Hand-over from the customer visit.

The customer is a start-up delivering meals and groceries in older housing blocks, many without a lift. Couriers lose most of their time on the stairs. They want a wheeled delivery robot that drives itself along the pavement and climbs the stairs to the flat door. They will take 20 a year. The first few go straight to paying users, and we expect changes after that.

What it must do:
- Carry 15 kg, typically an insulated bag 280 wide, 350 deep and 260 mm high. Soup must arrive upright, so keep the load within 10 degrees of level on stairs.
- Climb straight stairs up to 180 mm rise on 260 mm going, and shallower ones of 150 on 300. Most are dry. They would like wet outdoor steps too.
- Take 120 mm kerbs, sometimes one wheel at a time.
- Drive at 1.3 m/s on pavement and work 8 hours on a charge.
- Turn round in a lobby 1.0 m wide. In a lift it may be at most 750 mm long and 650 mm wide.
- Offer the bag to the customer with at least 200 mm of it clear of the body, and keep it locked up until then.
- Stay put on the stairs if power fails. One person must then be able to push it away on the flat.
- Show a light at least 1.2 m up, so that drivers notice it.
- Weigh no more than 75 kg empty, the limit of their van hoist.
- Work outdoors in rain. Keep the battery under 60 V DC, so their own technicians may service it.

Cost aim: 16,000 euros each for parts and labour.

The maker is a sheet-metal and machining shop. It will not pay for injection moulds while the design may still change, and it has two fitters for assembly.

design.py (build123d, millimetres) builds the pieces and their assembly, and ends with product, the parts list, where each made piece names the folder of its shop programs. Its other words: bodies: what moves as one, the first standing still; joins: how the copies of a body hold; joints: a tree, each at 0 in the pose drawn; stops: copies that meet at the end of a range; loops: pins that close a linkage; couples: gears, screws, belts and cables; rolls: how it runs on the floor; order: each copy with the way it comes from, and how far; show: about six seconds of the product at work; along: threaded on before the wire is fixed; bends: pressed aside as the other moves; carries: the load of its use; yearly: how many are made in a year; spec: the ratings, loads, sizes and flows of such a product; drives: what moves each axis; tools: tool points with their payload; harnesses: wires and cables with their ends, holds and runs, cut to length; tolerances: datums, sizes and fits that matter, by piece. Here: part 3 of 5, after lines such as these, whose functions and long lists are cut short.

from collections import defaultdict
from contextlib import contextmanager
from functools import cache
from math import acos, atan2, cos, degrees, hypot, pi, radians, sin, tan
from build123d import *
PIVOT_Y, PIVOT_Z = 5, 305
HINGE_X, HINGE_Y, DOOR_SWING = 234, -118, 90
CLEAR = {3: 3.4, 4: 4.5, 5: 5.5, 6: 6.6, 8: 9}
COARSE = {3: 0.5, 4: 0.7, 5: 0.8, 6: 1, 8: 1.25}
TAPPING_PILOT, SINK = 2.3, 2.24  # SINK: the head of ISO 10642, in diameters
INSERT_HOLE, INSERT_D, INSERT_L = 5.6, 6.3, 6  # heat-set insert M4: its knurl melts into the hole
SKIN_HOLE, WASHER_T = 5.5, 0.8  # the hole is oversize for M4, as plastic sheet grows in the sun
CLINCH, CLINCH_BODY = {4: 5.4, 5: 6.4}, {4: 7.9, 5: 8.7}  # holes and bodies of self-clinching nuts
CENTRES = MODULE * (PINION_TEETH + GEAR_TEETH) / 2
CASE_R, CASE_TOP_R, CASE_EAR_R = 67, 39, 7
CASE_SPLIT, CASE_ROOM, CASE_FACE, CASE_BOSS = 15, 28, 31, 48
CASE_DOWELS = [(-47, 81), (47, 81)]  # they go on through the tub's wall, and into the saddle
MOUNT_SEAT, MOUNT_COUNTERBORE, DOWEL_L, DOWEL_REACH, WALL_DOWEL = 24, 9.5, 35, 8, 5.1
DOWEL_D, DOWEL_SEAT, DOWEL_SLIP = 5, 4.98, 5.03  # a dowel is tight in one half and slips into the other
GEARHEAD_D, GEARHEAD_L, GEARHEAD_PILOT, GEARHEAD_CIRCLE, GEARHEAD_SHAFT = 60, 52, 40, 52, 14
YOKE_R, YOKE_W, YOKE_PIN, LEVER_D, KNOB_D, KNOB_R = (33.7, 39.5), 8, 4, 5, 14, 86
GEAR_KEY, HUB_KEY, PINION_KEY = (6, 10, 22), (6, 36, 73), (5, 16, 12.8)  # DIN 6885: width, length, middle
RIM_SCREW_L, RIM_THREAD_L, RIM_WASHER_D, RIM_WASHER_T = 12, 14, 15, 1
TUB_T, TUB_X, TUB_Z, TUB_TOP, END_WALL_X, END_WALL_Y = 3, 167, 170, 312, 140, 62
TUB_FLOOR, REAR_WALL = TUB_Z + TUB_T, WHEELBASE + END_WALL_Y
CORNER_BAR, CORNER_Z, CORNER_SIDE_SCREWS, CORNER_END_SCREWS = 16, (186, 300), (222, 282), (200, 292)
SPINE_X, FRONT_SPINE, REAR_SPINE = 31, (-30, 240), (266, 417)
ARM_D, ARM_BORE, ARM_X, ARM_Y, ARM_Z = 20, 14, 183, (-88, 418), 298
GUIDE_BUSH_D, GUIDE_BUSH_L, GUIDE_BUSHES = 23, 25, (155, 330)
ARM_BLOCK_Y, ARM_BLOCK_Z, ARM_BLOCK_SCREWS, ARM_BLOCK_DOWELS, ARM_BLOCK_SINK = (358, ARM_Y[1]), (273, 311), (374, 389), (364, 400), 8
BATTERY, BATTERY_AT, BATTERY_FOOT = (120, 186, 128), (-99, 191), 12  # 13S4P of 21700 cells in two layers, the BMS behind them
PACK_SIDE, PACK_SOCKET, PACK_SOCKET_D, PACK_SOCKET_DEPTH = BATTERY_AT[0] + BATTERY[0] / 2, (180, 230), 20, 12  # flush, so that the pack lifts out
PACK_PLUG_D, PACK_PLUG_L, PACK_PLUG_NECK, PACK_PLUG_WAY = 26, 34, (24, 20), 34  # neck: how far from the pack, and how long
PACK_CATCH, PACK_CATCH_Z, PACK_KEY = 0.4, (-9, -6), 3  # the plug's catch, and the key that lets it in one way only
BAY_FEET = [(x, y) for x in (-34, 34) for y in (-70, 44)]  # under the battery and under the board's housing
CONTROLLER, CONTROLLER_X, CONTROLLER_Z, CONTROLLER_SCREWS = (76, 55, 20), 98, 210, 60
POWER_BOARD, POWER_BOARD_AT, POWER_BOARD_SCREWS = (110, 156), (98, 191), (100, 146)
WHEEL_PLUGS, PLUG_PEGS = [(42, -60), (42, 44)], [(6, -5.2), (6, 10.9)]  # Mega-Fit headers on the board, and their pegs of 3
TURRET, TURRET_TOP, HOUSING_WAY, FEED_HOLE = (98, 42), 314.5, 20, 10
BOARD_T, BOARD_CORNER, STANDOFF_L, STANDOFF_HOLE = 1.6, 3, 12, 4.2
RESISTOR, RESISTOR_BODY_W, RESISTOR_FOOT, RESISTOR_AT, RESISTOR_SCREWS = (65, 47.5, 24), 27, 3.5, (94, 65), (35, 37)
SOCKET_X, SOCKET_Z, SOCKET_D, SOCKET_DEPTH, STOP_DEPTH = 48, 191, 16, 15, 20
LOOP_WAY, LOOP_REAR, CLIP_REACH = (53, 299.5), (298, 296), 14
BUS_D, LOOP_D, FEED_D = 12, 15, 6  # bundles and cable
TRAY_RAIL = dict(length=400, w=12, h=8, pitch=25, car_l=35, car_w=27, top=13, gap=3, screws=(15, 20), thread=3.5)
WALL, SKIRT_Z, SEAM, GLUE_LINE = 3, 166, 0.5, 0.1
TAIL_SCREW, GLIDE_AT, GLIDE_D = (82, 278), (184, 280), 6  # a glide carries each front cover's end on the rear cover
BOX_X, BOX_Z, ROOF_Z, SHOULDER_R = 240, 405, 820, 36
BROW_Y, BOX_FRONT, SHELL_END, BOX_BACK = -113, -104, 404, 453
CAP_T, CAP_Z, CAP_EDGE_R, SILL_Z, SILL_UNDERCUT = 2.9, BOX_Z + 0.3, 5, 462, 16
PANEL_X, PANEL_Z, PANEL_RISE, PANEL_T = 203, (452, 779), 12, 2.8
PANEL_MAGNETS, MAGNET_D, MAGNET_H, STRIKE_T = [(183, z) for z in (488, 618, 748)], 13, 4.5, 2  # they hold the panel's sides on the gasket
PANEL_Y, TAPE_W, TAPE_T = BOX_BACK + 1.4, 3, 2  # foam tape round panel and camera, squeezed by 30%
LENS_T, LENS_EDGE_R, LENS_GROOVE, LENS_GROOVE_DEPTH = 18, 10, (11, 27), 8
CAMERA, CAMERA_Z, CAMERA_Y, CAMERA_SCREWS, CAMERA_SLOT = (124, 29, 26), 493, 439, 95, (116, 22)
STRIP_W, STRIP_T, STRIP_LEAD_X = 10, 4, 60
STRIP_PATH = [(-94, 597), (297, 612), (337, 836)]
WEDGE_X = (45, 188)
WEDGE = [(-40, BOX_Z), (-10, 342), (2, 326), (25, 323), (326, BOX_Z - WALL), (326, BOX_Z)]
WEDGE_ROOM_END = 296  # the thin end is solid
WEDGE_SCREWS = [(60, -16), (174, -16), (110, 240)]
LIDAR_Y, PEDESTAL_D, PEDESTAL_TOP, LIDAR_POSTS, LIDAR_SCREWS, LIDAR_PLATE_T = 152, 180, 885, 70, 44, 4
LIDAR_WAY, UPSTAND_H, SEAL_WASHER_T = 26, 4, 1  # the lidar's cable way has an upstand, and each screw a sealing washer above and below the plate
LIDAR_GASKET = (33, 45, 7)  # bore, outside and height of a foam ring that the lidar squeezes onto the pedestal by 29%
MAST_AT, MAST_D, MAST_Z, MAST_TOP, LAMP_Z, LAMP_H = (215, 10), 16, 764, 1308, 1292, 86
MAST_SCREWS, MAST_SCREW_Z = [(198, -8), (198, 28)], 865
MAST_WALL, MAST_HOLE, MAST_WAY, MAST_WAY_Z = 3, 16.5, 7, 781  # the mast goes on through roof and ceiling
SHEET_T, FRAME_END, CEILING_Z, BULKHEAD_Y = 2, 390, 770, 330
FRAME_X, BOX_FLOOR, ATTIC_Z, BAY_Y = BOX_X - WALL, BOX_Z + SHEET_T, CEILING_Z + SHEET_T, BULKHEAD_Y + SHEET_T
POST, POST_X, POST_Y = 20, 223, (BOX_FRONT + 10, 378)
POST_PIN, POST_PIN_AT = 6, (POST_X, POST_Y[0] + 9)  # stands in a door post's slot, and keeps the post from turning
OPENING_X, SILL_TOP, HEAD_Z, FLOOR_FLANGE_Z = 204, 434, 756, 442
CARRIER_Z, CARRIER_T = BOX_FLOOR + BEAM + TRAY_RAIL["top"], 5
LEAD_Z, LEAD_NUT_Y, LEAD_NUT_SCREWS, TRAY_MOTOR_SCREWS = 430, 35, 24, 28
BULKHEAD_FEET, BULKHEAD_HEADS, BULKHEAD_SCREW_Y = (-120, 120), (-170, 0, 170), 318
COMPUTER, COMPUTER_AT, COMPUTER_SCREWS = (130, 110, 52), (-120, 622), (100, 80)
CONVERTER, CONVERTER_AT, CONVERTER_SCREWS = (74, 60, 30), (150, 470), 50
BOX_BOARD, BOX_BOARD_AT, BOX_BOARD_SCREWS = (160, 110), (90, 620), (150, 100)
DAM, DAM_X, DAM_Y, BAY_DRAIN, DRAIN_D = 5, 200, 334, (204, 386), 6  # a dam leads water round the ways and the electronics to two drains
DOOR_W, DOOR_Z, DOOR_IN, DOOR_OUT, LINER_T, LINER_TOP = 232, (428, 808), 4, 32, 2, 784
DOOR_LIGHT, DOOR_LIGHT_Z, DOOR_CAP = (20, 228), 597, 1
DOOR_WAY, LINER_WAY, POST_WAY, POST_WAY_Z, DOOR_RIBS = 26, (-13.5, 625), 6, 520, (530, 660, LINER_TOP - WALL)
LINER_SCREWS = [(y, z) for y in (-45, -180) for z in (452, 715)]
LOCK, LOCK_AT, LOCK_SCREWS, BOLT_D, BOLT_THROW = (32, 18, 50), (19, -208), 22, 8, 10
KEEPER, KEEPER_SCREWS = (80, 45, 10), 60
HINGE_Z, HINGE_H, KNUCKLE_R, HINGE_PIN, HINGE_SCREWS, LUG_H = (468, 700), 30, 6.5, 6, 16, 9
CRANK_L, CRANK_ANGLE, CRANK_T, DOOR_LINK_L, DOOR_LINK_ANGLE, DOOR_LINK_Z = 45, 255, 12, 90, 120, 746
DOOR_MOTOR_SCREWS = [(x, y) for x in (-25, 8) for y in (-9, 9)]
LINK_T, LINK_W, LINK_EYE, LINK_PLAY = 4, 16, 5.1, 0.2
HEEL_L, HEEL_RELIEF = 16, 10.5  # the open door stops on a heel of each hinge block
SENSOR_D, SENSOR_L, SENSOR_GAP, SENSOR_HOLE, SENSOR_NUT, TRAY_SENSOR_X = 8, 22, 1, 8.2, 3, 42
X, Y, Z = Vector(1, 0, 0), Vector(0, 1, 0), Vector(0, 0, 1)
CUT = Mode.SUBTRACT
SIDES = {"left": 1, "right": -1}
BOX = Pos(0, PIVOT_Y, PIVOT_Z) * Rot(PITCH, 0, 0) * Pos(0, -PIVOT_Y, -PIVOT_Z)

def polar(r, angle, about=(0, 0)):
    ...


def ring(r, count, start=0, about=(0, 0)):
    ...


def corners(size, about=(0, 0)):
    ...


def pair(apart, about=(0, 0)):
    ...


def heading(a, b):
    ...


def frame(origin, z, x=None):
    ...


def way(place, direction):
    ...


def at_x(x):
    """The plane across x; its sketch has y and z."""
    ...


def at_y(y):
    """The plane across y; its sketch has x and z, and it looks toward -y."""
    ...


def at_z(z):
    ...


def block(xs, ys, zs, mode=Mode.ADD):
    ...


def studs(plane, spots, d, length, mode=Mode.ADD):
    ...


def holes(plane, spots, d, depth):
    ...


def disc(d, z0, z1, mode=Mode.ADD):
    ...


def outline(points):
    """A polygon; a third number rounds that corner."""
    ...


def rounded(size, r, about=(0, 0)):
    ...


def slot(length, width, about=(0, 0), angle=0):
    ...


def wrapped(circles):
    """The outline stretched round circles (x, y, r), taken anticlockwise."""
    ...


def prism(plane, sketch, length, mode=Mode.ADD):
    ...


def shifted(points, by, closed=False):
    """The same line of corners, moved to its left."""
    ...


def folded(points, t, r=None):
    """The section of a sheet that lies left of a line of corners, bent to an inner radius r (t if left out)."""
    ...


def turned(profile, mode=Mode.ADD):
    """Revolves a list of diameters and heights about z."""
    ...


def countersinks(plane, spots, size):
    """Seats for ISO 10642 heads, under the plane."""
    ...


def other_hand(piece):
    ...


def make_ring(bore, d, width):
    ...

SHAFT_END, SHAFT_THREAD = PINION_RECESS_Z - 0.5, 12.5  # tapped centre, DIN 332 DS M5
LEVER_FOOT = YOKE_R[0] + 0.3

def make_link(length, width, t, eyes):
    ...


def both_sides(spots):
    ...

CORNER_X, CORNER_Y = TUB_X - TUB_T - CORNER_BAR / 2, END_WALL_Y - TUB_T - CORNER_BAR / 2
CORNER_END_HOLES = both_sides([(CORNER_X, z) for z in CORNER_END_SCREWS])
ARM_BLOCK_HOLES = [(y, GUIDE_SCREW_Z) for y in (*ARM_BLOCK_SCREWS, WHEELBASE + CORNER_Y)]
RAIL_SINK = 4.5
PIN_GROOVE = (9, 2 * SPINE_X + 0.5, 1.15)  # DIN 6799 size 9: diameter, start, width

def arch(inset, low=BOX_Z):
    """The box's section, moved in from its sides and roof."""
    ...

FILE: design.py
def make_camera_gasket():
    with BuildPart() as tape:
        prism(Plane.XY, slot(*CAMERA[:2]), TAPE_T)
        prism(Plane.XY, slot(CAMERA[0] - 2 * TAPE_W, CAMERA[1] - 2 * TAPE_W), TAPE_T, CUT)
    return tape.part


def lens_band(outer, inner, low):
    with BuildSketch() as band:
        add(arch(outer, low))
        add(arch(inner), mode=CUT)
    return band.sketch


def lens_outline():
    return lens_band(0, BOX_X - PANEL_X - 1, SILL_Z)


def lens_groove():
    with BuildSketch() as groove:
        add(lens_band(*LENS_GROOVE, SILL_Z + 6))
        fillet(groove.vertices().group_by(Axis.Y)[0], 6)
    return groove.sketch


def make_rear_lens():
    """x and y are the box's x and z."""
    with BuildPart() as lens:
        prism(Plane.XY, lens_outline(), LENS_T)
        rim = lens.edges().group_by(Axis.Z)[-1]
        fillet([e for e in rim if e.center().Y > SILL_Z + 1 and (abs(e.center().X) > PANEL_X + 12 or e.center().Y > ROOF_Z - 1)], LENS_EDGE_R)
        prism(Plane.XY, lens_groove(), LENS_GROOVE_DEPTH, CUT)
    return lens.part


def make_rear_light():
    with BuildPart() as strip:
        prism(Plane.XY, lens_band(LENS_GROOVE[0] + 3, LENS_GROOVE[1] - 3, SILL_Z + 12), 2.5)
    return strip.part


def make_side_light():
    edge = [p[:2] for p in shifted(STRIP_PATH, -STRIP_W / 2)]
    with BuildPart() as strip:
        prism(at_y(SHELL_END), arch(-STRIP_T), SHELL_END - BOX_FRONT)
        prism(at_y(SHELL_END), arch(0), SHELL_END - BOX_FRONT, CUT)
        prism(at_x(-BOX_X - 10), folded(edge, STRIP_W, 26), 2 * BOX_X + 20, Mode.INTERSECT)
    return strip.part


def make_light_bar(length):
    with BuildPart() as bar:
        prism(Plane.XY, rounded((length, STRIP_W), 3), STRIP_T)
        fillet(bar.edges().group_by(Axis.Z)[-1], 1.5)
    return bar.part


@cache
def make_left_wedge():
    room = [p[:2] for p in shifted([polar(10, heading(WEDGE[1], WEDGE[0]), WEDGE[0]), *WEDGE[1:-1]], WALL)]
    inner = (WEDGE_X[0] + WALL, WEDGE_X[1] - WALL)
    with BuildPart() as outer:
        prism(at_x(WEDGE_X[0]), outline(WEDGE), WEDGE_X[1] - WEDGE_X[0])
    with BuildPart() as wedge:
        add(outer.part)
        prism(at_x(inner[0]), outline([*room, (room[-1][0], room[0][1])]), inner[1] - inner[0], CUT)
        block(WEDGE_X, (WEDGE_ROOM_END, WEDGE[-1][0]), (PIVOT_Z, BOX_Z))
        studs(at_z(BOX_Z), WEDGE_SCREWS, 9, -70)
        add(outer.part, mode=Mode.INTERSECT)
        block(inner, (-20, 52), (PIVOT_Z, WEDGE[1][1]), CUT)  # for the pivot and the cable
        holes(at_z(BOX_Z), WEDGE_SCREWS, TAPPING_PILOT, -10)
        prism(at_z(BOX_Z), slot(30, 10, (BULKHEAD_FEET[1], BULKHEAD_SCREW_Y + 10), 90), -10, CUT)  # for a screw's head
    return wedge.part


def make_right_wedge():
    return other_hand(make_left_wedge())


def make_pedestal():
    height = PEDESTAL_TOP - ROOF_Z
    with BuildPart() as pedestal:
        turned([(PEDESTAL_D, 0), (PEDESTAL_D - 2, height, 5), (LIDAR_WAY + 2 * WALL, height), (LIDAR_WAY + 2 * WALL, height + UPSTAND_H),
                (LIDAR_WAY, height + UPSTAND_H), (LIDAR_WAY, height - WALL),
                (PEDESTAL_D - 2 - 2 * WALL, height - WALL, 2), (PEDESTAL_D - 2 * WALL, 0)])
        holes(at_z(height), corners((LIDAR_POSTS, LIDAR_POSTS)), 5, -WALL)
    return pedestal.part


def make_lidar_plate():
    with BuildPart() as plate:
        disc(90, 0, LIDAR_PLATE_T)
        for angle in (45, -45):
            prism(Plane.XY, slot(hypot(LIDAR_POSTS, LIDAR_POSTS) + 14, 14, angle=angle), LIDAR_PLATE_T)
        disc(LIDAR_GASKET[1] + 1, 0, LIDAR_PLATE_T, CUT)
        holes(Plane.XY, corners((LIDAR_POSTS, LIDAR_POSTS)), CLEAR[4], LIDAR_PLATE_T)
        holes(Plane.XY, corners((LIDAR_SCREWS, LIDAR_SCREWS)), CLEAR[3], LIDAR_PLATE_T)
        countersinks(Plane.YX, corners((LIDAR_SCREWS, LIDAR_SCREWS)), 3)
    return plate.part


LIDAR_WINDOW_H = 38


def make_lidar():
    with BuildPart() as lidar:
        turned([(0, 0), (87, 0), (87, 4), (84, 5), (84, LIDAR_WINDOW_H), (0, LIDAR_WINDOW_H)])
        holes(Plane.XY, corners((LIDAR_SCREWS, LIDAR_SCREWS)), 3, 6)
    return lidar.part

def make_lidar_cap():
    with BuildPart() as cap:
        disc(88, 0, 10)
        disc(44, 10, 26)
        with BuildSketch(at_z(10)):
            with PolarLocations(32, 24):
                Rectangle(23, 2.5)
        extrude(amount=18)
    return cap.part


def make_mast_foot():
    x, y = MAST_AT
    with BuildPart() as foot:
        prism(at_z(ROOF_Z - 14), rounded((42, 54), 5, (x - 3, y)), 24)
        studs(at_z(ROOF_Z), [MAST_AT], MAST_D + 6, 60)
        prism(at_y(y + 40), arch(0), 80, CUT)
        holes(at_z(MAST_Z), [MAST_AT], MAST_D + 0.3, MAST_TOP - MAST_Z)
        holes(at_z(ROOF_Z), MAST_SCREWS, TAPPING_PILOT, 8)
        seat = at_y(y - MAST_D / 2 - WALL)
        studs(seat, [(x, MAST_SCREW_Z)], 7, -2)
        holes(seat, [(x, MAST_SCREW_Z)], CLEAR[3], -2 * WALL)
    return foot.part


def make_mast():
    with BuildPart() as mast:
        add(make_ring(MAST_D - 2 * MAST_WALL, MAST_D, MAST_TOP - MAST_Z))
        holes(at_y(0), [(0, MAST_WAY_Z - MAST_Z)], MAST_WAY, -MAST_D)
        holes(at_y(0), [(0, MAST_SCREW_Z - MAST_Z)], 3, MAST_D)
    return mast.part


def make_lamp_shade():
    socket = MAST_TOP - LAMP_Z
    with BuildPart() as shade:
        loft([rounded((34, 26), 6), at_z(LAMP_H) * rounded((42, 28), 6)])
        fillet(shade.edges().group_by(Axis.Z)[-1], 4)
        loft([at_z(socket + 2) * rounded((30, 21), 4), at_z(LAMP_H - WALL) * rounded((36, 22), 4)], mode=CUT)
        disc(MAST_D + 0.3, 0, socket, CUT)
        disc(13, socket, socket + 2, CUT)
    return shade.part


# ---------------------------------------------------------------- Doors

DOOR_LUG = polar(CRANK_L, CRANK_ANGLE)
LUG_GAP, HINGE_PIN_SEAT = HINGE_H / 2 + 1.2, HINGE_PIN - 0.05


@cache
def make_left_door():
    low, top = DOOR_Z
    with BuildPart() as door:
        prism(at_z(low), outline([(DOOR_IN, 0), (DOOR_OUT, 0, 10), (DOOR_OUT, -DOOR_W, 2), (DOOR_IN, -DOOR_W)]), top - low)
        prism(at_z(low + WALL), outline([(DOOR_IN, -11), (12, -11), (12, -WALL), (DOOR_OUT - WALL, -WALL, 7),
                                         (DOOR_OUT - WALL, WALL - DOOR_W), (DOOR_IN, WALL - DOOR_W)]), top - low - 2 * WALL, CUT)
        for z in DOOR_RIBS:  # the liner lies on them
            block((DOOR_IN, DOOR_OUT - 1), (1 - DOOR_W, -9), (z, z + 2))
        block((DOOR_IN, DOOR_OUT - 8), (LOCK_AT[1] - 10, LOCK_AT[1] + 30), (DOOR_RIBS[0], DOOR_RIBS[0] + 2), CUT)  # for the lock's wires
        studs(at_x(DOOR_IN), LINER_SCREWS, 8, DOOR_OUT - DOOR_IN - 1)
        holes(at_x(DOOR_IN), LINER_SCREWS, TAPPING_PILOT, 10)
        lock_screws = [(LOCK_AT[0], y) for y, _ in pair(LOCK_SCREWS, LOCK_AT[::-1])]
        holes(at_z(low), [LOCK_AT], BOLT_D + 0.6, WALL)
        holes(at_z(low), lock_screws, CLEAR[3], WALL)
        countersinks(Plane.YX.offset(-low), [p[::-1] for p in lock_screws], 3)
        disc(2 * KNUCKLE_R + 2, low, top - WALL, CUT)
        for z in HINGE_Z:  # pads for the heels
            block((KNUCKLE_R + 2, HEEL_L + 4), (-11, -1), (z - LUG_GAP - LUG_H, z + LUG_GAP + LUG_H))
            disc(2 * HEEL_RELIEF, z - LUG_GAP, z + LUG_GAP, CUT)
        block((-4, DOOR_IN), (-DOOR_W, -10), (top - WALL, top))  # drip lip
        for z in (low, top - WALL):  # the end plates stand over the face and the free edge
            prism(at_z(z), outline([(DOOR_IN + EDGE_TAPE[0], 1 - DOOR_W), (DOOR_OUT - 2, 1 - DOOR_W), (DOOR_OUT - 2, -10), (DOOR_OUT + DOOR_CAP, -16),
                                    (DOOR_OUT + DOOR_CAP, -DOOR_W - DOOR_CAP, 2), (DOOR_IN + EDGE_TAPE[0], -DOOR_W - DOOR_CAP)]), WALL)
        for z in [h + dz for h in HINGE_Z for dz in (LUG_GAP, -LUG_GAP - LUG_H)]:
            prism(at_z(z), wrapped([(0, 0, KNUCKLE_R), (11, -7, 5)]), LUG_H)
            disc(HINGE_PIN_SEAT, z, z + LUG_H, CUT)
        prism(at_z(DOOR_LINK_Z), wrapped([(*DOOR_LUG, 7), (DOOR_OUT - 9, DOOR_LUG[1], 8)]), -9)
        holes(at_z(DOOR_LINK_Z), [DOOR_LUG], INSERT_HOLE, -9)
        holes(at_x(DOOR_OUT), [(-DOOR_WAY, DOOR_LIGHT_Z)], 7, -WALL)
    return door.part


def make_right_door():
    return other_hand(make_left_door())


def make_door_liner():
    """x and y are the door's y and z."""
    y, z = DOOR_LUG[1], DOOR_LINK_Z - 4.5
    with BuildPart() as liner:
        block((1 - DOOR_W, -11), (DOOR_Z[0] + SEAM, LINER_TOP), (0, LINER_T))
        prism(Plane.XY, rounded((18, 11), 1, (y, z)), LINER_T, CUT)
        prism(Plane.XY, rounded((11, 22), 3, (LINER_WAY[0] + 2, LINER_WAY[1] - 4)), LINER_T, CUT)
        holes(Plane.XY, LINER_SCREWS, CLEAR[3], LINER_T)
    return liner.part


BOLT_COLLAR = (24, 28)


def make_door_lock():
    """It stands on z = 0, and its bolt runs out downward."""
    with BuildPart() as lock:
        add(make_cased(LOCK, pair(LOCK_SCREWS), 3))
        disc(BOLT_D + 0.1, 0, BOLT_COLLAR[1], CUT)
        disc(BOLT_D + 3.1, BOLT_COLLAR[0] - BOLT_THROW, BOLT_COLLAR[1], CUT)
    return lock.part


def make_lock_bolt():
    (under, top), tip = BOLT_COLLAR, SEAM - WALL
    return make_turned([(0, tip), (BOLT_D - 3, tip), (BOLT_D, tip + 2), (BOLT_D, under), (BOLT_D + 3, under), (BOLT_D + 3, top), (0, top)])


KEEPER_HOLE = BOLT_D + 1.5


def make_keeper():
    """Takes both bolts under the shut doors; its back lies on y = 0."""
    with BuildPart() as keeper:
        prism(at_z(-KEEPER[2] / 2), outline([(-KEEPER[0] / 2, 0), (-KEEPER[0] / 2, -KEEPER[1], 10), (KEEPER[0] / 2, -KEEPER[1], 10),
                                             (KEEPER[0] / 2, 0)]), KEEPER[2])
        holes(at_z(-KEEPER[2] / 2), both_sides([(HINGE_X + LOCK_AT[1], -HINGE_BACK - LOCK_AT[0])]), KEEPER_HOLE, KEEPER[2])
        holes(at_y(0), pair(KEEPER_SCREWS), 4, 10)
    return keeper.part


HINGE_BACK, HINGE_SEAT = BOX_FRONT - HINGE_Y, 4.5


def hinge_section():
    x = POST_X - HINGE_X
    with BuildSketch() as section:
        Circle(KNUCKLE_R)
        add(outline([(x - 9, HINGE_BACK), (x - 9, HINGE_BACK - HINGE_SEAT), (-KNUCKLE_R, HINGE_BACK - HINGE_SEAT, 4.5),
                     (-KNUCKLE_R, 0), (HEEL_L, 0), (HEEL_L, 5, 2), (-1, HINGE_BACK)]))
        fillet(section.vertices().sort_by_distance((KNUCKLE_R, 0, 0))[0], 4.5)
    return section.sketch


def make_hinge_block():
    """About the hinge's axis and alike above and below, so that one piece serves both sides."""
    x = POST_X - HINGE_X
    with BuildPart() as hinge:
        prism(at_z(-HINGE_H / 2), hinge_section(), HINGE_H)
        disc(HINGE_PIN + 2, -HINGE_H / 2, HINGE_H / 2, CUT)
        spots = [(x, s * HINGE_SCREWS / 2) for s in (-1, 1)]
        holes(at_y(HINGE_BACK), spots, CLEAR[4], HINGE_BACK)
        holes(at_y(HINGE_BACK - HINGE_SEAT), spots, 8, HINGE_BACK)  # spot faces
    return hinge.part


def make_door_crank():
    with BuildPart() as crank:
        prism(Plane.XY, slot(CRANK_L + 18, 18, (CRANK_L / 2, 0)), CRANK_T)
        disc(6, 0, CRANK_T, CUT)
        holes(Plane.XY, [(CRANK_L, 0)], 4, CRANK_T)
        holes(at_x(0), [(0, CRANK_T / 2)], 4, -9)
    return crank.part


def make_door_link():
    return make_link(DOOR_LINK_L, LINK_W, LINK_T, (LINK_EYE, LINK_EYE))


def make_door_motor():
    """Worm gear motor 46 x 32; it stands on z = 0 and its shaft points down."""
    with BuildPart() as motor:
        prism(Plane.XY, rounded((46, 32), 3, (-8.5, 0)), 25)
        studs(at_x(-31.5), [(0, 12.5)], 24.4, -42)
        disc(10, -0.8, 0)
        disc(6.1, -0.8, 22, CUT)
        holes(Plane.XY, DOOR_MOTOR_SCREWS, 3, 7)
    return motor.part


def make_door_motor_shaft():
    with BuildPart() as shaft:
        disc(5.98, -20, 22)
        block((-4, -2.5), (-3, 3), (-20, -6), CUT)
    return shaft.part


# A lip seal, 18 high in a gap of 16, soft enough for the door motors; its foot lies on y = 0
LIP_SECTION = [(0, 0), (8, 0), (8, 1.5), (1.5, 1.5), (1.5, 10), (8, 17), (7, 18), (0, 10.5)]
# The jamb's blade is glued to the post's inner side, x = 0, and reaches past the hinge blocks to the liner
JAMB_SECTION = [(0, 7), (-1, 7), (-1, -13), (1.6, -17.5), (2.4, -17), (0, -12.8)]
JAMB_X, JAMB_Z = POST_X - POST / 2, (SILL_TOP - 8, CEILING_Z - SHEET_T)
LIP_L, EDGE_TAPE = 2 * JAMB_X - 3, (6, 2.3, 0.5)  # hollow and round, so that the doors' tapes ride over each other: width, height, wall


def make_lip(section, length):
    with BuildPart() as seal:
        prism(at_z(-length / 2), outline(section), length)
    return seal.part


def make_door_seal():
    return make_lip(LIP_SECTION, LIP_L)


def make_jamb_seal():
    return make_lip(JAMB_SECTION, JAMB_Z[1] - JAMB_Z[0])


def make_edge_tape():
    width, height, wall = EDGE_TAPE
    with BuildPart() as tape:
        with BuildSketch(at_z(DOOR_Z[0])):
            with BuildLine():
                ThreePointArc((-width / 2, 0), (0, -height), (width / 2, 0))
                Line((width / 2, 0), (-width / 2, 0))
            make_face()
            offset(amount=-wall, mode=CUT)
        extrude(amount=DOOR_Z[1] - DOOR_Z[0])
    return tape.part


# ---------------------------------------------------------------- Boards and bought units

def make_board(size, screws):
    with BuildPart() as board:
        prism(Plane.XY, rounded(size, BOARD_CORNER), BOARD_T)
        holes(Plane.XY, corners(screws), 3.2, BOARD_T)
    return board.part


def make_power_board():
    with BuildPart() as board:
        add(make_board(POWER_BOARD, POWER_BOARD_SCREWS))
        holes(Plane.XY, [(x + dx, y + dy) for x, y in WHEEL_PLUGS for dx, dy in PLUG_PEGS], 3, BOARD_T)
    return board.part


def make_box_board():
    return make_board(BOX_BOARD, BOX_BOARD_SCREWS)


def make_cased(size, screws, thread, fins=0):
    """A cased unit that stands on z = 0, tapped from below."""
    with BuildPart() as case:
        prism(Plane.XY, rounded(size[:2], 3), size[2])
        holes(Plane.XY, screws, thread, 9)
        if fins:
            with BuildSketch(at_z(size[2])):
                with GridLocations(size[0] / (fins + 1), 1, fins, 1):
                    Rectangle(4, size[1])
            extrude(amount=-size[2] / 6, mode=CUT)
    return case.part


def plug_nose(play=0):
    """What goes into the battery's socket, below z = 0."""
    d, tip, (low, high) = PACK_SOCKET_D + 2 * play, -PACK_SOCKET_DEPTH - play, PACK_CATCH_Z
    with BuildPart() as nose:
        turned([(0, tip), (d - 2, tip), (d, tip + 1), (d, low), (d + 2 * PACK_CATCH, high + play), (d, high + play), (d, 0), (0, 0)])
        block((0, (d + PACK_KEY) / 2), (-PACK_KEY / 2 - play, PACK_KEY / 2 + play), (high + 1 - play, 0))
    return nose.part


def make_battery():
    with BuildPart() as pack:
        prism(at_z(BATTERY_FOOT), rounded(BATTERY[:2], 3), BATTERY[2])
        studs(Plane.XY, BAY_FEET, 16, BATTERY_FOOT)
        holes(Plane.XY, BAY_FEET, 5, 9)
        add(frame((BATTERY[0] / 2, PACK_SOCKET[0] - BATTERY_AT[1], PACK_SOCKET[1] - TUB_FLOOR), X, -Z) * plug_nose(0.05), mode=CUT)
    return pack.part


def make_battery_plug():
    """It goes into the pack along -z, and its cable leaves along y."""
    with BuildPart() as plug:
        add(plug_nose())
        disc(PACK_SOCKET_D - 3, -PACK_SOCKET_DEPTH, 0, CUT)
        turned([(0, 0), (PACK_PLUG_D, 0), (PACK_PLUG_D, PACK_PLUG_L, 1), (0, PACK_PLUG_L)])
        studs(at_y(0), [(0, PACK_PLUG_NECK[0])], 16, -PACK_PLUG_NECK[1])
    return plug.part


def make_resistor():
    with BuildPart() as resistor:
        prism(Plane.XY, rounded(RESISTOR[:2], 1), RESISTOR_FOOT)
        prism(Plane.XY, rounded((RESISTOR[0], RESISTOR_BODY_W), 1), RESISTOR[2])
        holes(Plane.XY, corners(RESISTOR_SCREWS), CLEAR[4], RESISTOR_FOOT)
    return resistor.part


def make_camera():
    """It looks along +z; tapped in its back and its top."""
    with BuildPart() as camera:
        prism(Plane.XY, slot(*CAMERA[:2]), CAMERA[2])
        holes(at_z(CAMERA[2]), [(x, 0) for x in (-47.5, -12, 12, 47.5)], 11, -1)
        holes(Plane.XY, pair(CAMERA_SCREWS), 4, 7)
        holes(at_y(CAMERA[1] / 2), pair(CAMERA_SCREWS - 20, (0, 10)), 4, 7)
    return camera.part


def make_turned(profile):
    with BuildPart() as part:
        turned(profile)
    return part.part


def make_puck(d, height):
    with BuildPart() as part:
        disc(d, 0, height)
    return part.part


def make_dowel(d, length):
    return make_turned([(0, 0), (d - 0.6, 0), (d, 0.8), (d, length - 0.8), (d - 0.6, length), (0, length)])


def make_panel_part(middle):
    """A switch or socket for a 16 mm hole; middle is the height of its button or of its recess."""
    return make_turned([(0, -SOCKET_DEPTH), (SOCKET_D, -SOCKET_DEPTH), (SOCKET_D, 0), (19, 0), (19, 2), (12, 2), (12, middle), (0, middle)])


def make_lock_nut():
    with BuildPart() as nut:
        add(make_hexagon(8, 5, 4.7))
        turned([(5, 4.7), (7.5, 4.7), (6.4, 6.2), (5, 6.2)])
    return nut.part


def make_clinch_nut(d):
    return make_turned([(d, -0.9), (CLINCH[d], -0.9), (CLINCH[d], 0), (CLINCH_BODY[d], 0), (CLINCH_BODY[d], 2), (d, 2)])


def make_hexagon(across, bore, height):
    with BuildPart() as part:
        with BuildSketch():
            RegularPolygon(across / 2, 6, major_radius=False)
            Circle(bore / 2, mode=CUT)
        extrude(amount=height)
    return part.part


def make_bush(bore, d, length, flange_d, flange):
    return make_turned([(bore, -flange), (flange_d, -flange), (flange_d, 0), (d, 0), (d, length), (bore, length)])


def make_grommet(bore, hole, sheet):
    return make_turned([(bore, -2), (hole + 4, -2), (hole + 4, 0), (hole, 0), (hole, sheet), (hole + 4, sheet), (hole + 4, sheet + 2), (bore, sheet + 2)])


def make_e_clip(groove, d, gap, t):
    with BuildPart() as clip:
        disc(d, 0, t)
        disc(groove, 0, t, CUT)
        block((0, d), (-gap / 2, gap / 2), (0, t), CUT)
    return clip.part


def make_insert():
    """The knurl, which sinks 0.35 into the plastic all round, isn't drawn"""
    return make_turned([(4, -INSERT_L), (INSERT_HOLE - 0.2, -INSERT_L), (INSERT_HOLE + 0.05, 1 - INSERT_L), (INSERT_HOLE + 0.05, 0), (4, 0)])


def make_slot_nut():
    with BuildPart() as nut:
        prism(at_z(-15), outline([(-5.2, 0), (5.2, 0), (5.2, 1.5), (3.2, 3.5), (-3.2, 3.5), (-5.2, 1.5)]), 30)
        holes(at_y(0), [(0, s * HINGE_SCREWS / 2) for s in (-1, 1)], 4, -3.5)
    return nut.part


TIE_MOUNT_H = 4.5


def make_tie_mount():
    with BuildPart() as mount:
        prism(Plane.XY, rounded((19, 19), 2), 1.5)
        block((-4, 4), (-4, 4), (1.5, TIE_MOUNT_H))
        block((-2.5, 2.5), (-4, 4), (1.5, 3.2), CUT)
    return mount.part


def make_p_clip(bore):
    """Its tab lies on z = 0 round the screw; the cable runs along x."""
    with BuildPart() as clip:
        block((-6, 6), (-6, CLIP_REACH), (0, 2))
        studs(at_x(-6), [(CLIP_REACH, bore / 2 + 2)], bore + 3, 12)
        holes(at_x(-6), [(CLIP_REACH, bore / 2 + 2)], bore, 12)
        disc(CLEAR[3], 0, 2, CUT)
    return clip.part


# Screw heads: diameter, height, key
HEADS = {"ISO4762": {3: (5.5, 3, 2.5), 4: (7, 4, 3), 5: (8.5, 5, 4), 6: (10, 6, 5)},
         "ISO7380": {3: (5.7, 1.65, 2), 4: (7.6, 2.2, 2.5), 5: (9.5, 2.75, 3), 6: (10.5, 3.3, 4), 8: (14, 4.4, 5)},
         "ISO10642": {3: (6.72, 0, 2), 4: (8.96, 0, 2.5)}, "ISO4026": {4: (4, 0, 2)},
         "TAPPING": {2.9: (5.6, 2.2, 2)}, "SHOULDER": {4: (9, 4, 2.5)}}
SHOULDER_L = LINK_T + LINK_PLAY
SHOULDER_SCREW_L = SHOULDER_L + LINK_T


def make_screw(standard, d, length):
    head, high, key = HEADS[standard][d]
    top = {"ISO4762": [(d, 0), (head, 0), (head, high)],
           "ISO7380": [(d, 0), (head, 0), (head, 0.15 * high), (0.85 * head, 0.6 * high), (0.5 * head, high)],
           "ISO10642": [(d, (d - head) / 2), (head, 0)],
           "ISO4026": [(d, 0)],
           "TAPPING": [(d, 0), (head, 0), (head, 0.6 * high), (0.7 * head, high)],
           "SHOULDER": [(d, -SHOULDER_L), (5, -SHOULDER_L), (5, 0), (head, 0), (head, high)]}[standard]
    with BuildPart() as screw:
        turned([(0, -length), (0.8 * d, -length), (d, 0.1 * d - length), *top, (0, high)])
        with BuildSketch(at_z(high)):
            RegularPolygon(key / 2, 6, major_radius=False)
        extrude(amount=-0.55 * key, mode=CUT)
    return screw.part


def make_washer_screw(d, length, washer_d, washer_t):
    with BuildPart() as screw:
        add(make_screw("ISO7380", d, length))
        disc(washer_d, -washer_t, 0)
    return screw.part


# ---------------------------------------------------------------- Pieces

SHEET, PLATE, ALLOY = "aluminium 5052-H32", "aluminium 6061-T6", "alloy steel 42CrMo4"
WHITE, BLACK = "white paint", "black anodised"
PIECES = {}


def made(material, finish, *names, **more):
    for name in names:
        PIECES[name] = {"folder": name.lower().replace(" ", "_"), "material": material, "finish": finish, **more}


def bought(name, sold_as, material=None, finish=None, grams=None, threads=None):
    entry = {"bought": sold_as, "material": material, "finish": finish, "grams": grams, "threads": threads}
    PIECES[name] = {k: v for k, v in entry.items() if v}


def tapped(d, spots, z0, z1, pitch=None, male=False):
    return [{"male": male, "d": d, "pitch": pitch or COARSE[d], "from": [*p, z0], "to": [*p, z1]} for p in spots]


made(SHEET, BLACK, "Front tub", "Rear tub", "Left spine", "Right spine", "Rear spine", "Belly plate", "Ceiling", "Bulkhead")
made(SHEET, WHITE, "Box floor")
made(SHEET, "anodised aluminium", "Clevis")
made(SHEET, "aluminium", "Guide shim")
made(PLATE, BLACK, "Inner case", "Outer case", "Hub", "Wheel disc", "Star plate", "Knee link", "Rim link", "Guide", "Arm block", "Saddle",
     "Pivot arm", "Rail beam", "Carrier", "Lidar plate", "Hinge block", "Door crank", "Door link", "Corner bar", "Keeper")
made("aluminium 6063-T6", BLACK, "Post")
made(PLATE, WHITE, "Mast")
made(ALLOY, "blackened steel", "Axle", "Gear", "Pinion")
made("stainless steel 303", "stainless steel", "Pivot pin", "Cylinder pin")
made("stainless steel 304", "stainless steel", "Knee pin", "Rim pin", set=True)
made("rubber", "black rubber", "Tyre")  # polyurethane rubber of 95 Shore A; a softer one would not carry the robot
made("rubber NR", "black rubber", "Tread")  # 60 Shore A
made("rubber EPDM", "grey rubber", "Door seal")
made("rubber EPDM", "black rubber", "Jamb seal")
made("PA12", WHITE, "Pedestal", "Mast foot", *[f"{side} {piece}" for side in ("Left", "Right") for piece in ("front cover", "wedge", "door")])
made("PA12", "black plastic", "Board housing", "Housing lid", "Nose brace", "Tail boss", "Panel boss", "Magnet post", "Sonar holder", "Camera bracket")
made("ASA", "white plastic", "Shell", "Brow", "Rear cap", "Lap strip", "Sill lip", "Rear panel", "Nose cover", "Rear cover", "Deck doubler")
made("ASA", "black plastic", "Splash guard")
made("ABS", "black plastic", "Tray", "Tray back", "Door liner")
made("acrylic", "#ff5a48 plastic", "Rear lens")
made("resin", "#cfe4ff plastic", "Lamp shade")
made("FR4", "green plastic", "Power board", "Box board")
made(PLATE, BLACK, "Nut plate")
made("rubber EPDM", "black rubber", "Wall buffer")  # 70 Shore A

WHEEL_MOTOR = ("brushless planetary gear motor 48 V 250 W, 3000 rpm, gearbox 15:1, 10 N m, 27 N m peak, with axial leads, encoder, "
               "and spring brake 1.5 N m with setting ring, latching hand release and release switch")
LIFT_UNIT = ("electric linear actuator 48 V, 2000 N, 2700 N peak, 28 mm/s, stroke 70, with brake, absolute encoder, end switches, "
             "rear hand crank socket, and CAN drive with force limit and safe torque off")
STRETCH_UNIT = ("electric linear actuator 48 V, 1000 N, 60 mm/s, stroke 240, ball screw with brake, trunnions, encoder, end switches, "
                "hand crank socket, and CAN drive with safe torque off")
TRAY_UNIT = "lead screw gear motor 36 mm, 24 V, 1100 rpm, 0.2 N m, Tr8 x 2, with block nut, encoder and suppressor"
DOOR_UNIT = "worm gear motor 24 V 10 rpm, 1 N m, 46 x 32, long shaft 6 mm, with slip clutch 2.5 N m, encoder and suppressor"
LOCK_UNIT = "motor bolt lock actuator 24 V 0.2 A, bolt 8 mm, throw 10, 10 N, self-locking, with end switches and suppressor"
LIDAR_UNIT = "3D lidar, 87 mm, 24 V 16 W, Ethernet"
STOP_UNIT = "emergency stop button 16 mm, unibody 20 deep, 40 mm head, twist release, 2 NC"  # both contacts lie inside the barrel
TRAY_RAIL_UNIT = "profile rail and carriage miniature 12, standard, 400 long, 2.84 kN"
LIGHT = "#a9c8ff plastic"
LIDAR_POST_L = PEDESTAL_TOP - WALL - ATTIC_Z

bought("Gearhead", WHEEL_MOTOR, "steel", "blackened steel", 720, tapped(5, ring(GEARHEAD_CIRCLE / 2, 4, 45), 0, -10))
bought("Gearhead shaft", WHEEL_MOTOR, "steel", "steel", 85, tapped(5, [(0, 0)], SHAFT_END, SHAFT_END - SHAFT_THREAD))
bought("Wheel motor", WHEEL_MOTOR, "steel", "black paint", 950)
bought("Wheel brake", WHEEL_MOTOR, "steel", "zinc steel", 420)
bought("Release yoke", WHEEL_MOTOR, "steel", "zinc steel", 40,
       [{"male": False, "d": LEVER_D, "pitch": COARSE[LEVER_D], "from": [0, -YOKE_R[1], 0], "to": [0, -YOKE_R[0], 0]}])
bought("Release lever", f"lever rod M{LEVER_D} x {KNOB_R - LEVER_FOOT:g} with ball knob {KNOB_D}, thread lock", "stainless steel", "black plastic", 9,
       tapped(LEVER_D, [(0, 0)], LEVER_FOOT, LEVER_FOOT + 8, male=True))
bought("Wheel encoder", WHEEL_MOTOR, "PA6", "black plastic", 25)
bought("Bearing outer ring", "BEARING 6005")
bought("Bearing inner ring", "BEARING 6005")
bought("Shaft seal", "radial lip seal DIN 3760, 25 bore, 40 outside, 7 wide, NBR", "rubber NBR", "black rubber", 9)
bought("Case dowel", f"ISO2338 {DOWEL_D}x{DOWEL_L}")
bought("Pinion washer", "shaft end washer, 5.3 bore, 18 outside, 2 thick", "steel", "blackened steel", 3.6)
for name, key in (("Gear key", GEAR_KEY), ("Hub key", HUB_KEY), ("Pinion key", PINION_KEY)):
    bought(name, f"parallel key DIN 6885 A {key[0]} x {key[0]} x {key[1]}", "steel", "steel", round(key[0] ** 2 * key[1] / 135))
bought("Hub washer", "hardened thick washer DIN 6340 M8", "steel", "zinc steel", 11)
bought("Lock nut M5", "ISO7040 M5")
bought("Insert M4", f"heat-set insert M4 x {INSERT_L}, knurl {INSERT_D}, for a hole of {INSERT_HOLE}", "brass", "brass", 0.8, tapped(4, [(0, 0)], 0, -INSERT_L))
bought("Board standoff", f"STANDOFF M3x{STANDOFF_L}")
bought("Pin clip", "DIN6799 9")
bought("Pivot clip", "DIN6799 12")
bought("Post pin", f"self-clinching pilot pin {POST_PIN} x 10", "stainless steel", "stainless steel", 2)
bought("Hinge pin", "hinge pin 6 x 50, knurled for 8 at one end", "stainless steel", "stainless steel", 11)  # knurl not drawn
for d in CLINCH:
    bought(f"Clinch nut M{d}", f"CLINCH M{d}")
bought("Tray floor screw", "button screw M4 x 8 with captive washer 9 x 0.8, nylon patch", "stainless steel", "stainless steel", 1.5,
       tapped(4, [(0, 0)], -WASHER_T, -8, male=True))
bought("Hub sleeve", "round spacer, 6.4 bore, 10 outside, 45 long", "aluminium", "aluminium", 5.6)
bought("Rim screw", f"button screw M5 x {RIM_SCREW_L} with captive washer {RIM_WASHER_D} x {RIM_WASHER_T}, nylon patch", "steel", "blackened steel", 4,
       tapped(5, [(0, 0)], -RIM_WASHER_T, -RIM_SCREW_L, male=True))
bought("Panel gasket", "self-adhesive EPDM foam tape 3 x 2", "foam", "grey rubber", 1.3)
bought("Floor gasket", "self-adhesive EPDM foam tape 3 x 2, grey", "foam", "grey rubber", 0.4)
bought("Ceiling dam", f"self-adhesive closed-cell EPDM foam strip {DAM} x {DAM}", "foam", "black rubber", 2)
bought("Lidar gasket", "self-adhesive closed-cell EPDM foam washer {} x {} x {}".format(*LIDAR_GASKET), "foam", "black rubber", 0.8)
bought("Sealing washer", "bonded sealing washer M4, 4.3 x 9 x 1, stainless with EPDM", "stainless steel", "stainless steel", 0.3)
bought("Panel magnet", f"neodymium pot magnet {MAGNET_D} x {MAGNET_H}, 60 N", "steel", "nickel", 4.5)
bought("Magnet strike", f"steel strike disc {MAGNET_D} x {STRIKE_T}, for bonding", "steel", "nickel", 2)
bought("Camera gasket", "self-adhesive EPDM foam tape 3 x 2, black", "foam", "black rubber", 0.3)
bought("Edge tape", "self-adhesive hollow D seal 6 x 2.3, silicone of 40 Shore A", "silicone rubber", "black rubber", 2.3)
bought("Post bush", "flanged nylon cable bush, 4.6 bore, 6 outside, 20 long", "PA6", "black plastic", 0.3)
bought("Hinge bush", "dry-running flanged bush, 6 bore, 8 outside, 10 long", "acetal (POM)", "dark grey plastic", 0.5)
bought("Pivot bush", "dry-running flanged bush, 20 bore, 23 outside, 11.5 long", "acetal (POM)", "dark grey plastic", 2.5)
bought("Knee bush", "flanged acetal bush, 12 bore, 14 outside, 5 long", "acetal (POM)", "dark grey plastic", 0.5)
bought("Guide bush", f"dry-running sleeve bush, {ARM_D} bore, {GUIDE_BUSH_D} outside, {GUIDE_BUSH_L} long", "acetal (POM)", "dark grey plastic", 3.6)
bought("Slide arm", f"hollow linear shaft {ARM_D} h7 x {ARM_BORE}, hardened, ground and hard-chromed, {ARM_Y[1] - ARM_Y[0]} long", "steel", "chrome", 635)
bought("Cover glide", f"stem glide, domed head 12 x 0.7, stem {GLIDE_D}", "PA6", "grey plastic", 0.15)
bought("Spacer", "round spacer, 5.3 bore, 8 outside, 5 long", "aluminium", "aluminium", 0.5)
bought("Slot nut", "double slot nut, slot 6, 2 x M4", "steel", "zinc steel", 6,
       [{"male": False, "d": 4, "pitch": 0.7, "from": [0, 0, z], "to": [0, 3.5, z]} for z, _ in pair(HINGE_SCREWS)])
bought("Lidar standoff", f"hexagon standoff M4 x {LIDAR_POST_L}", "aluminium", "aluminium", 15,
       tapped(4, [(0, 0)], 0, 14) + tapped(4, [(0, 0)], LIDAR_POST_L, LIDAR_POST_L - 14))
bought("Tray rail", TRAY_RAIL_UNIT, "stainless steel", "ground steel", 260)
bought("Tray carriage", TRAY_RAIL_UNIT, "stainless steel", "ground steel", 34,
       tapped(3, corners(TRAY_RAIL["screws"]), TRAY_RAIL["top"], TRAY_RAIL["top"] - TRAY_RAIL["thread"]))
for name, unit, grams in (("Lift", LIFT_UNIT, (750, 750, 300)), ("Wheelbase", STRETCH_UNIT, (570, 520, 380))):
    bought(f"{name} actuator", unit, "aluminium", "aluminium", grams[0])
    bought(f"{name} motor", unit, "steel", "black paint", grams[1])
    bought(f"{name} rod", unit, "stainless steel", "chrome", grams[2])
bought("Tray motor", TRAY_UNIT, "steel", "nickel", 300, tapped(3, pair(TRAY_MOTOR_SCREWS), 0, -7))
bought("Lead screw", TRAY_UNIT, "stainless steel", "steel", 105)
bought("Lead nut", TRAY_UNIT, "brass", "brass", 60, tapped(3, pair(LEAD_NUT_SCREWS), CARRIER_Z - LEAD_Z, CARRIER_Z - LEAD_Z - 7))
bought("Door motor", DOOR_UNIT, "zinc alloy", "zinc alloy", 160, tapped(3, DOOR_MOTOR_SCREWS, 0, 7))
bought("Door motor shaft", DOOR_UNIT, "steel", "steel", 9)
bought("Door lock", LOCK_UNIT, "zinc alloy", "zinc alloy", 70, tapped(3, pair(LOCK_SCREWS), 0, 9))
bought("Lock bolt", LOCK_UNIT, "stainless steel", "stainless steel", 13)
bought("Position sensor", f"inductive sensor M8 x {SENSOR_L}, 2 mm on all metals, 5 to 30 V, NPN", "stainless steel", "stainless steel", 6,
       tapped(SENSOR_D, [(0, 0)], 0, SENSOR_L, 1, True))
bought("Sensor nut", "panel nut M8 x 1", "brass", "nickel", 1.5, tapped(SENSOR_D, [(0, 0)], 0, SENSOR_NUT, 1))
bought("Battery", "lithium-ion battery 46.8 V 20 Ah, cased, with BMS for 40 A and 70 A peak, protection, thermistor, 40 A fuse, fused charge input, remote on input with 2 s off delay, and flush socket",
       "PC-ABS V0", "black plastic", 4900, tapped(5, BAY_FEET, 0, 9))
bought("Battery plug", "sealed right-angled battery plug, 2 contacts of 50 A and 6 of 5 A, 60 V, push lock", "PA6", "black plastic", 35)
bought("Wheel controller", "brushless servo controller 48 V 15 A, CAN, with two-channel safe torque off and safe brake control, "
       "kinetic buffering, and brake output that drops to a holding current", "aluminium", "black paint", 150,
       tapped(4, pair(CONTROLLER_SCREWS), 0, 9))
bought("Braking resistor", "aluminium-housed resistor 8.2 ohm 100 W, with leads", "aluminium", "brass", 115)
bought("Computer", "embedded computer 24 V 25 W with LTE, Wi-Fi, GNSS and CAN", "aluminium", "dark grey paint", 750,
       tapped(4, corners(COMPUTER_SCREWS), 0, 9))
bought("Converter", "dc-dc converter 48 V to 24 V, 120 W", "aluminium", "aluminium", 230, tapped(4, pair(CONVERTER_SCREWS), 0, 9))
bought("Aerial", "self-adhesive puck aerial, LTE, Wi-Fi and GNSS, with a lead for each", "ABS", "black plastic", 40)
bought("Speaker", "sealed speaker 40 mm, 8 ohm 2 W", "ABS", "black plastic", 20)
bought("Lidar", LIDAR_UNIT, "aluminium", "black plastic", 360, tapped(3, corners((LIDAR_SCREWS, LIDAR_SCREWS)), 0, 6))
bought("Lidar cap", LIDAR_UNIT, "aluminium", "aluminium", 90)
bought("Depth camera", "stereo depth camera 124 x 29 x 26, USB 5 V 2 W", "aluminium", "black plastic", 110,
       tapped(4, pair(CAMERA_SCREWS), 0, 7) + [{"male": False, "d": 4, "pitch": 0.7, "from": [x, CAMERA[1] / 2, z], "to": [x, CAMERA[1] / 2 - 7, z]}
                                               for x, z in pair(CAMERA_SCREWS - 20, (0, 10))])
bought("Ultrasonic sensor", "ultrasonic sensor 5 V in a rubber sleeve, 14 mm", "rubber EPDM", "black rubber", 6)
bought("Side light", "LED neon strip 24 V 7 W, 10 x 4, self-adhesive", "PVC", LIGHT, 80)
bought("Door light", "LED neon strip 24 V 1 W, 10 x 4, self-adhesive", "PVC", LIGHT, 10)
bought("Tail light", "LED neon strip 12 V 1 W, 10 x 4, self-adhesive", "PVC", "#6f8dff plastic", 11)
bought("Rear light", "red LED strip 24 V 6 W, self-adhesive", "PVC", "white plastic", 30)
bought("Mast lamp", "LED lamp stick 24 V 2 W, 10 mm", "PC", "white plastic", 10)
bought("Stop button", STOP_UNIT, "PA6", "black plastic", 10, tapped(16, [(0, 0)], -0.5, -10, 1, True))
bought("Stop button head", STOP_UNIT, "PA6", "red plastic", 10)
bought("Main switch", "sealed latching push switch 16 mm, 60 V 1 A", "stainless steel", "black plastic", 14, tapped(16, [(0, 0)], -0.5, -12, 1, True))
bought("Charge socket", "sealed panel socket 16 mm, 2 pins, 60 V 7 A", "zinc alloy", "nickel", 14, tapped(16, [(0, 0)], -0.5, -12, 1, True))
bought("Panel nut", "panel nut M16 x 1", "brass", "nickel", 3, tapped(16, [(0, 0)], 0, 3, 1))
bought("Tie mount", "self-adhesive cable tie mount 19 x 19", "PA6", "black plastic", 1)
bought("Large cable clip", f"nylon P-clip {LOOP_D} mm", "PA6", "black plastic", 2)
for name, bore in (("Housing grommet", BUS_D), ("Loop grommet", LOOP_D)):
    bought(name, f"split rubber grommet {bore} in a hole of {HOUSING_WAY}, for 3 mm", "rubber EPDM", "black rubber", 2)

bought("Feed grommet", f"split rubber grommet {FEED_D} in a hole of {FEED_HOLE}, for 3 mm", "rubber EPDM", "black rubber", 1)
bought("Floor grommet", f"split rubber grommet {FEED_D} in a hole of 14, for 2 mm", "rubber EPDM", "black rubber", 1)
bought("Tail grommet", "rubber grommet 15 in a hole of 20, for 3 mm", "rubber EPDM", "black rubber", 2)
bought("Bulkhead grommet", "rubber grommet 15 in a hole of 20, for 2 mm", "rubber EPDM", "black rubber", 2)

# The halves of a gear case are bored and reamed from their joint faces, so that any two go together.
# The case is greased and shut with flange sealant
TOLERANCES = {name: {"general": "ISO 2768-mK", "datums": [[0, CENTRES + CASE_TOP_R - 2, CASE_SPLIT], [0, 0, seat]],
                     "features": [{"at": [*spot, dowel], "size": "H7", "position": 0.02} for spot in CASE_DOWELS]}
              for name, seat, dowel in (("Inner case", CASE_SPLIT - 5, CASE_SPLIT - 5), ("Outer case", CASE_ROOM + 5, CASE_SPLIT + 5))}

# ---------------------------------------------------------------- Assembly, in its order

PLACES, BODIES, JOINS, JOINTS, COUPLES, LOOPS, DRIVES, ORDER = defaultdict(list), defaultdict(list), [], [], [], [], [], []
benches = [ORDER]
HERE, FAR = Location(), 700
BOX_AFT, BOX_UP = way(BOX, Y), way(BOX, Z)
STANDARDS = {"Cap": "ISO4762", "Button": "ISO7380", "Black": "ISO7380", "Countersunk": "ISO10642", "Set": "ISO4026"}


def copy(piece, body, place):
    PLACES[piece].append(place)
    BODIES[body].append(name := f"{piece}-{len(PLACES[piece])}")
    return name


def step(copies, source, **more):
    """source: the side that the copies come from, or a list of moves from their place outward."""
    how = {"path": source} if isinstance(source, list) else {"from": source, "travel": FAR}
    benches[-1].append({"put": copies, **how, **more})


def fit(piece, body, place, source, *joins):
    step([name := copy(piece, body, place)], source)
    JOINS.extend([name, *join] for join in joins)
    return name


@contextmanager
def group(name):
    benches.append([])
    yield
    ORDER.append({"group": name, "steps": benches.pop()})


def screw_piece(kind, d, length):
    if kind == "Tapping":
        bought(name := "Tapping screw", f"TAPPING {d}x{length}")
    elif kind == "Shoulder":
        bought(name := "Shoulder screw, thread lock", f"shoulder screw 5 x {SHOULDER_L}, M4 x {LINK_T}, sold in steps of 0.1", "stainless steel", "stainless steel", 3,
               tapped(d, [(0, 0)], -SHOULDER_L, -length, male=True))
    else:
        name = f"{kind} screw M{d}x{length}, " + ("thread lock" if kind in ("Cap", "Set") else "nylon patch")
        bought(name, f"{STANDARDS[kind]} M{d}x{length}", finish="blackened steel" if kind == "Black" else "stainless steel")
    return name


def screws(kind, d, length, body, face, spots, then=None, **more):
    """Screws whose heads bear on a face, which looks the way that they come from; then: how they get there."""
    out, piece = way(face, Z), screw_piece(kind, d, length)
    names = [copy(piece, body, face * Pos(*p)) for p in spots]
    step(names, [out * (length + 2), *then] if then else out, **more)
    return names


def clinch_nuts(d, body, sheet, face, spots, then=None):
    out, nuts = way(face, Z), [copy(f"Clinch nut M{d}", body, face * Pos(*p)) for p in spots]
    step(nuts, [out * 4, *then] if then else out)
    JOINS.extend([nut, sheet, "press"] for nut in nuts)


def spine(piece, body, place, feet, heads):
    """A wall of the central channel with its nuts; returns the name of the group."""
    outward = [X * (FAR if feet[0][0] > 0 else -FAR)]
    with group(name := f"{piece.lower()} {len(PLACES[piece]) + 1}"):
        wall = fit(piece, body, place, Z)
        clinch_nuts(5, body, wall, *facing("z", TUB_FLOOR + TUB_T, 1, feet), outward)
        clinch_nuts(4, body, wall, *facing("z", TUB_TOP - TUB_T, -1, heads), outward)
    return f"@{name}"


def corner_bars(body, axle, lean):
    y = axle - lean * CORNER_Y
    for s in SIDES.values():
        fit("Corner bar", body, Pos(s * CORNER_X, y), Z)
        screws("Button", 5, 12, body, *facing("x", s * TUB_X, s, [(y, z) for z in CORNER_SIDE_SCREWS if (y, z) not in ARM_BLOCK_HOLES]))
    screws("Button", 5, 12, body, *facing("y", axle - lean * END_WALL_Y, -lean, CORNER_END_HOLES))


def inside_wall(s, t):
    """The place of a flat piece, t thick, that lies against the inside of a tub's side wall."""
    return at_x(s * (TUB_X - TUB_T - t / 2) - t / 2).location


def arm_block_screws(s, spots):
    screws("Cap", 5, 35, "rear chassis", *facing("x", s * (2 * ARM_X - TUB_X - ARM_BLOCK_SINK), s, spots))


def facing(axis, value, sign, spots, base=HERE):
    """A face across an axis that looks toward sign, and spots on it, given by their other two coordinates."""
    out, along = {"x": (X, Y), "y": (Y, X), "z": (Z, X)}[axis]
    flip = -sign if axis == "y" else sign
    return base * frame(out * value, out * sign, along), [(u, flip * v) for u, v in spots]


def joint(name, kind, on, at, axis, limits=None, **more):
    JOINTS.append({"name": name, "type": kind, "on": on, "moves": more.pop("moves", name), "at": at, "axis": axis, **more})
    if limits:
        JOINTS[-1]["range"] = limits


def cylinder_pin(body, place, then):
    fit("Cylinder pin", body, place * frame((SPINE_X, 0, 0), -X, Z), [X * 95, then])
    fit("Pin clip", body, place * frame((SPINE_X - PIN_GROOVE[1] - 0.02, 0, 0), -X, -Z if then.Z > 0 else -Y),
        [then.normalized() * 18, X * -40, then])


def cylinder(name, unit, place, bodies, source):
    top = Pos(0, unit["offset"], unit["gearbox"][1] + unit["motor"][1])
    step([copy(f"{name} actuator", bodies[0], place), copy(f"{name} motor", bodies[0], place * top), copy(f"{name} rod", bodies[1], place)], source)


def rail(name, sizes, place, middle, carriages, screw_ys, length, bodies):
    out = way(place, Z)
    blocks = [copy(f"{name} carriage", bodies[1], place * Pos(y - middle, 0)) for y in carriages]
    step([copy(f"{name} rail", bodies[0], place), *blocks], out)
    face, along = place * Pos(0, 0, sizes["h"] - RAIL_SINK), way(place, X)
    covered = [y for y in screw_ys if any(abs(y - c) < sizes["car_l"] / 2 + 4 for c in carriages)]
    screws("Cap", 3, length, bodies[0], face, [(y - middle, 0) for y in screw_ys if y not in covered])
    screws("Cap", 3, length, bodies[0], face, [(y - middle, 0) for y in covered], aside={b: along * 40 for b in blocks})


CORNERS = {}
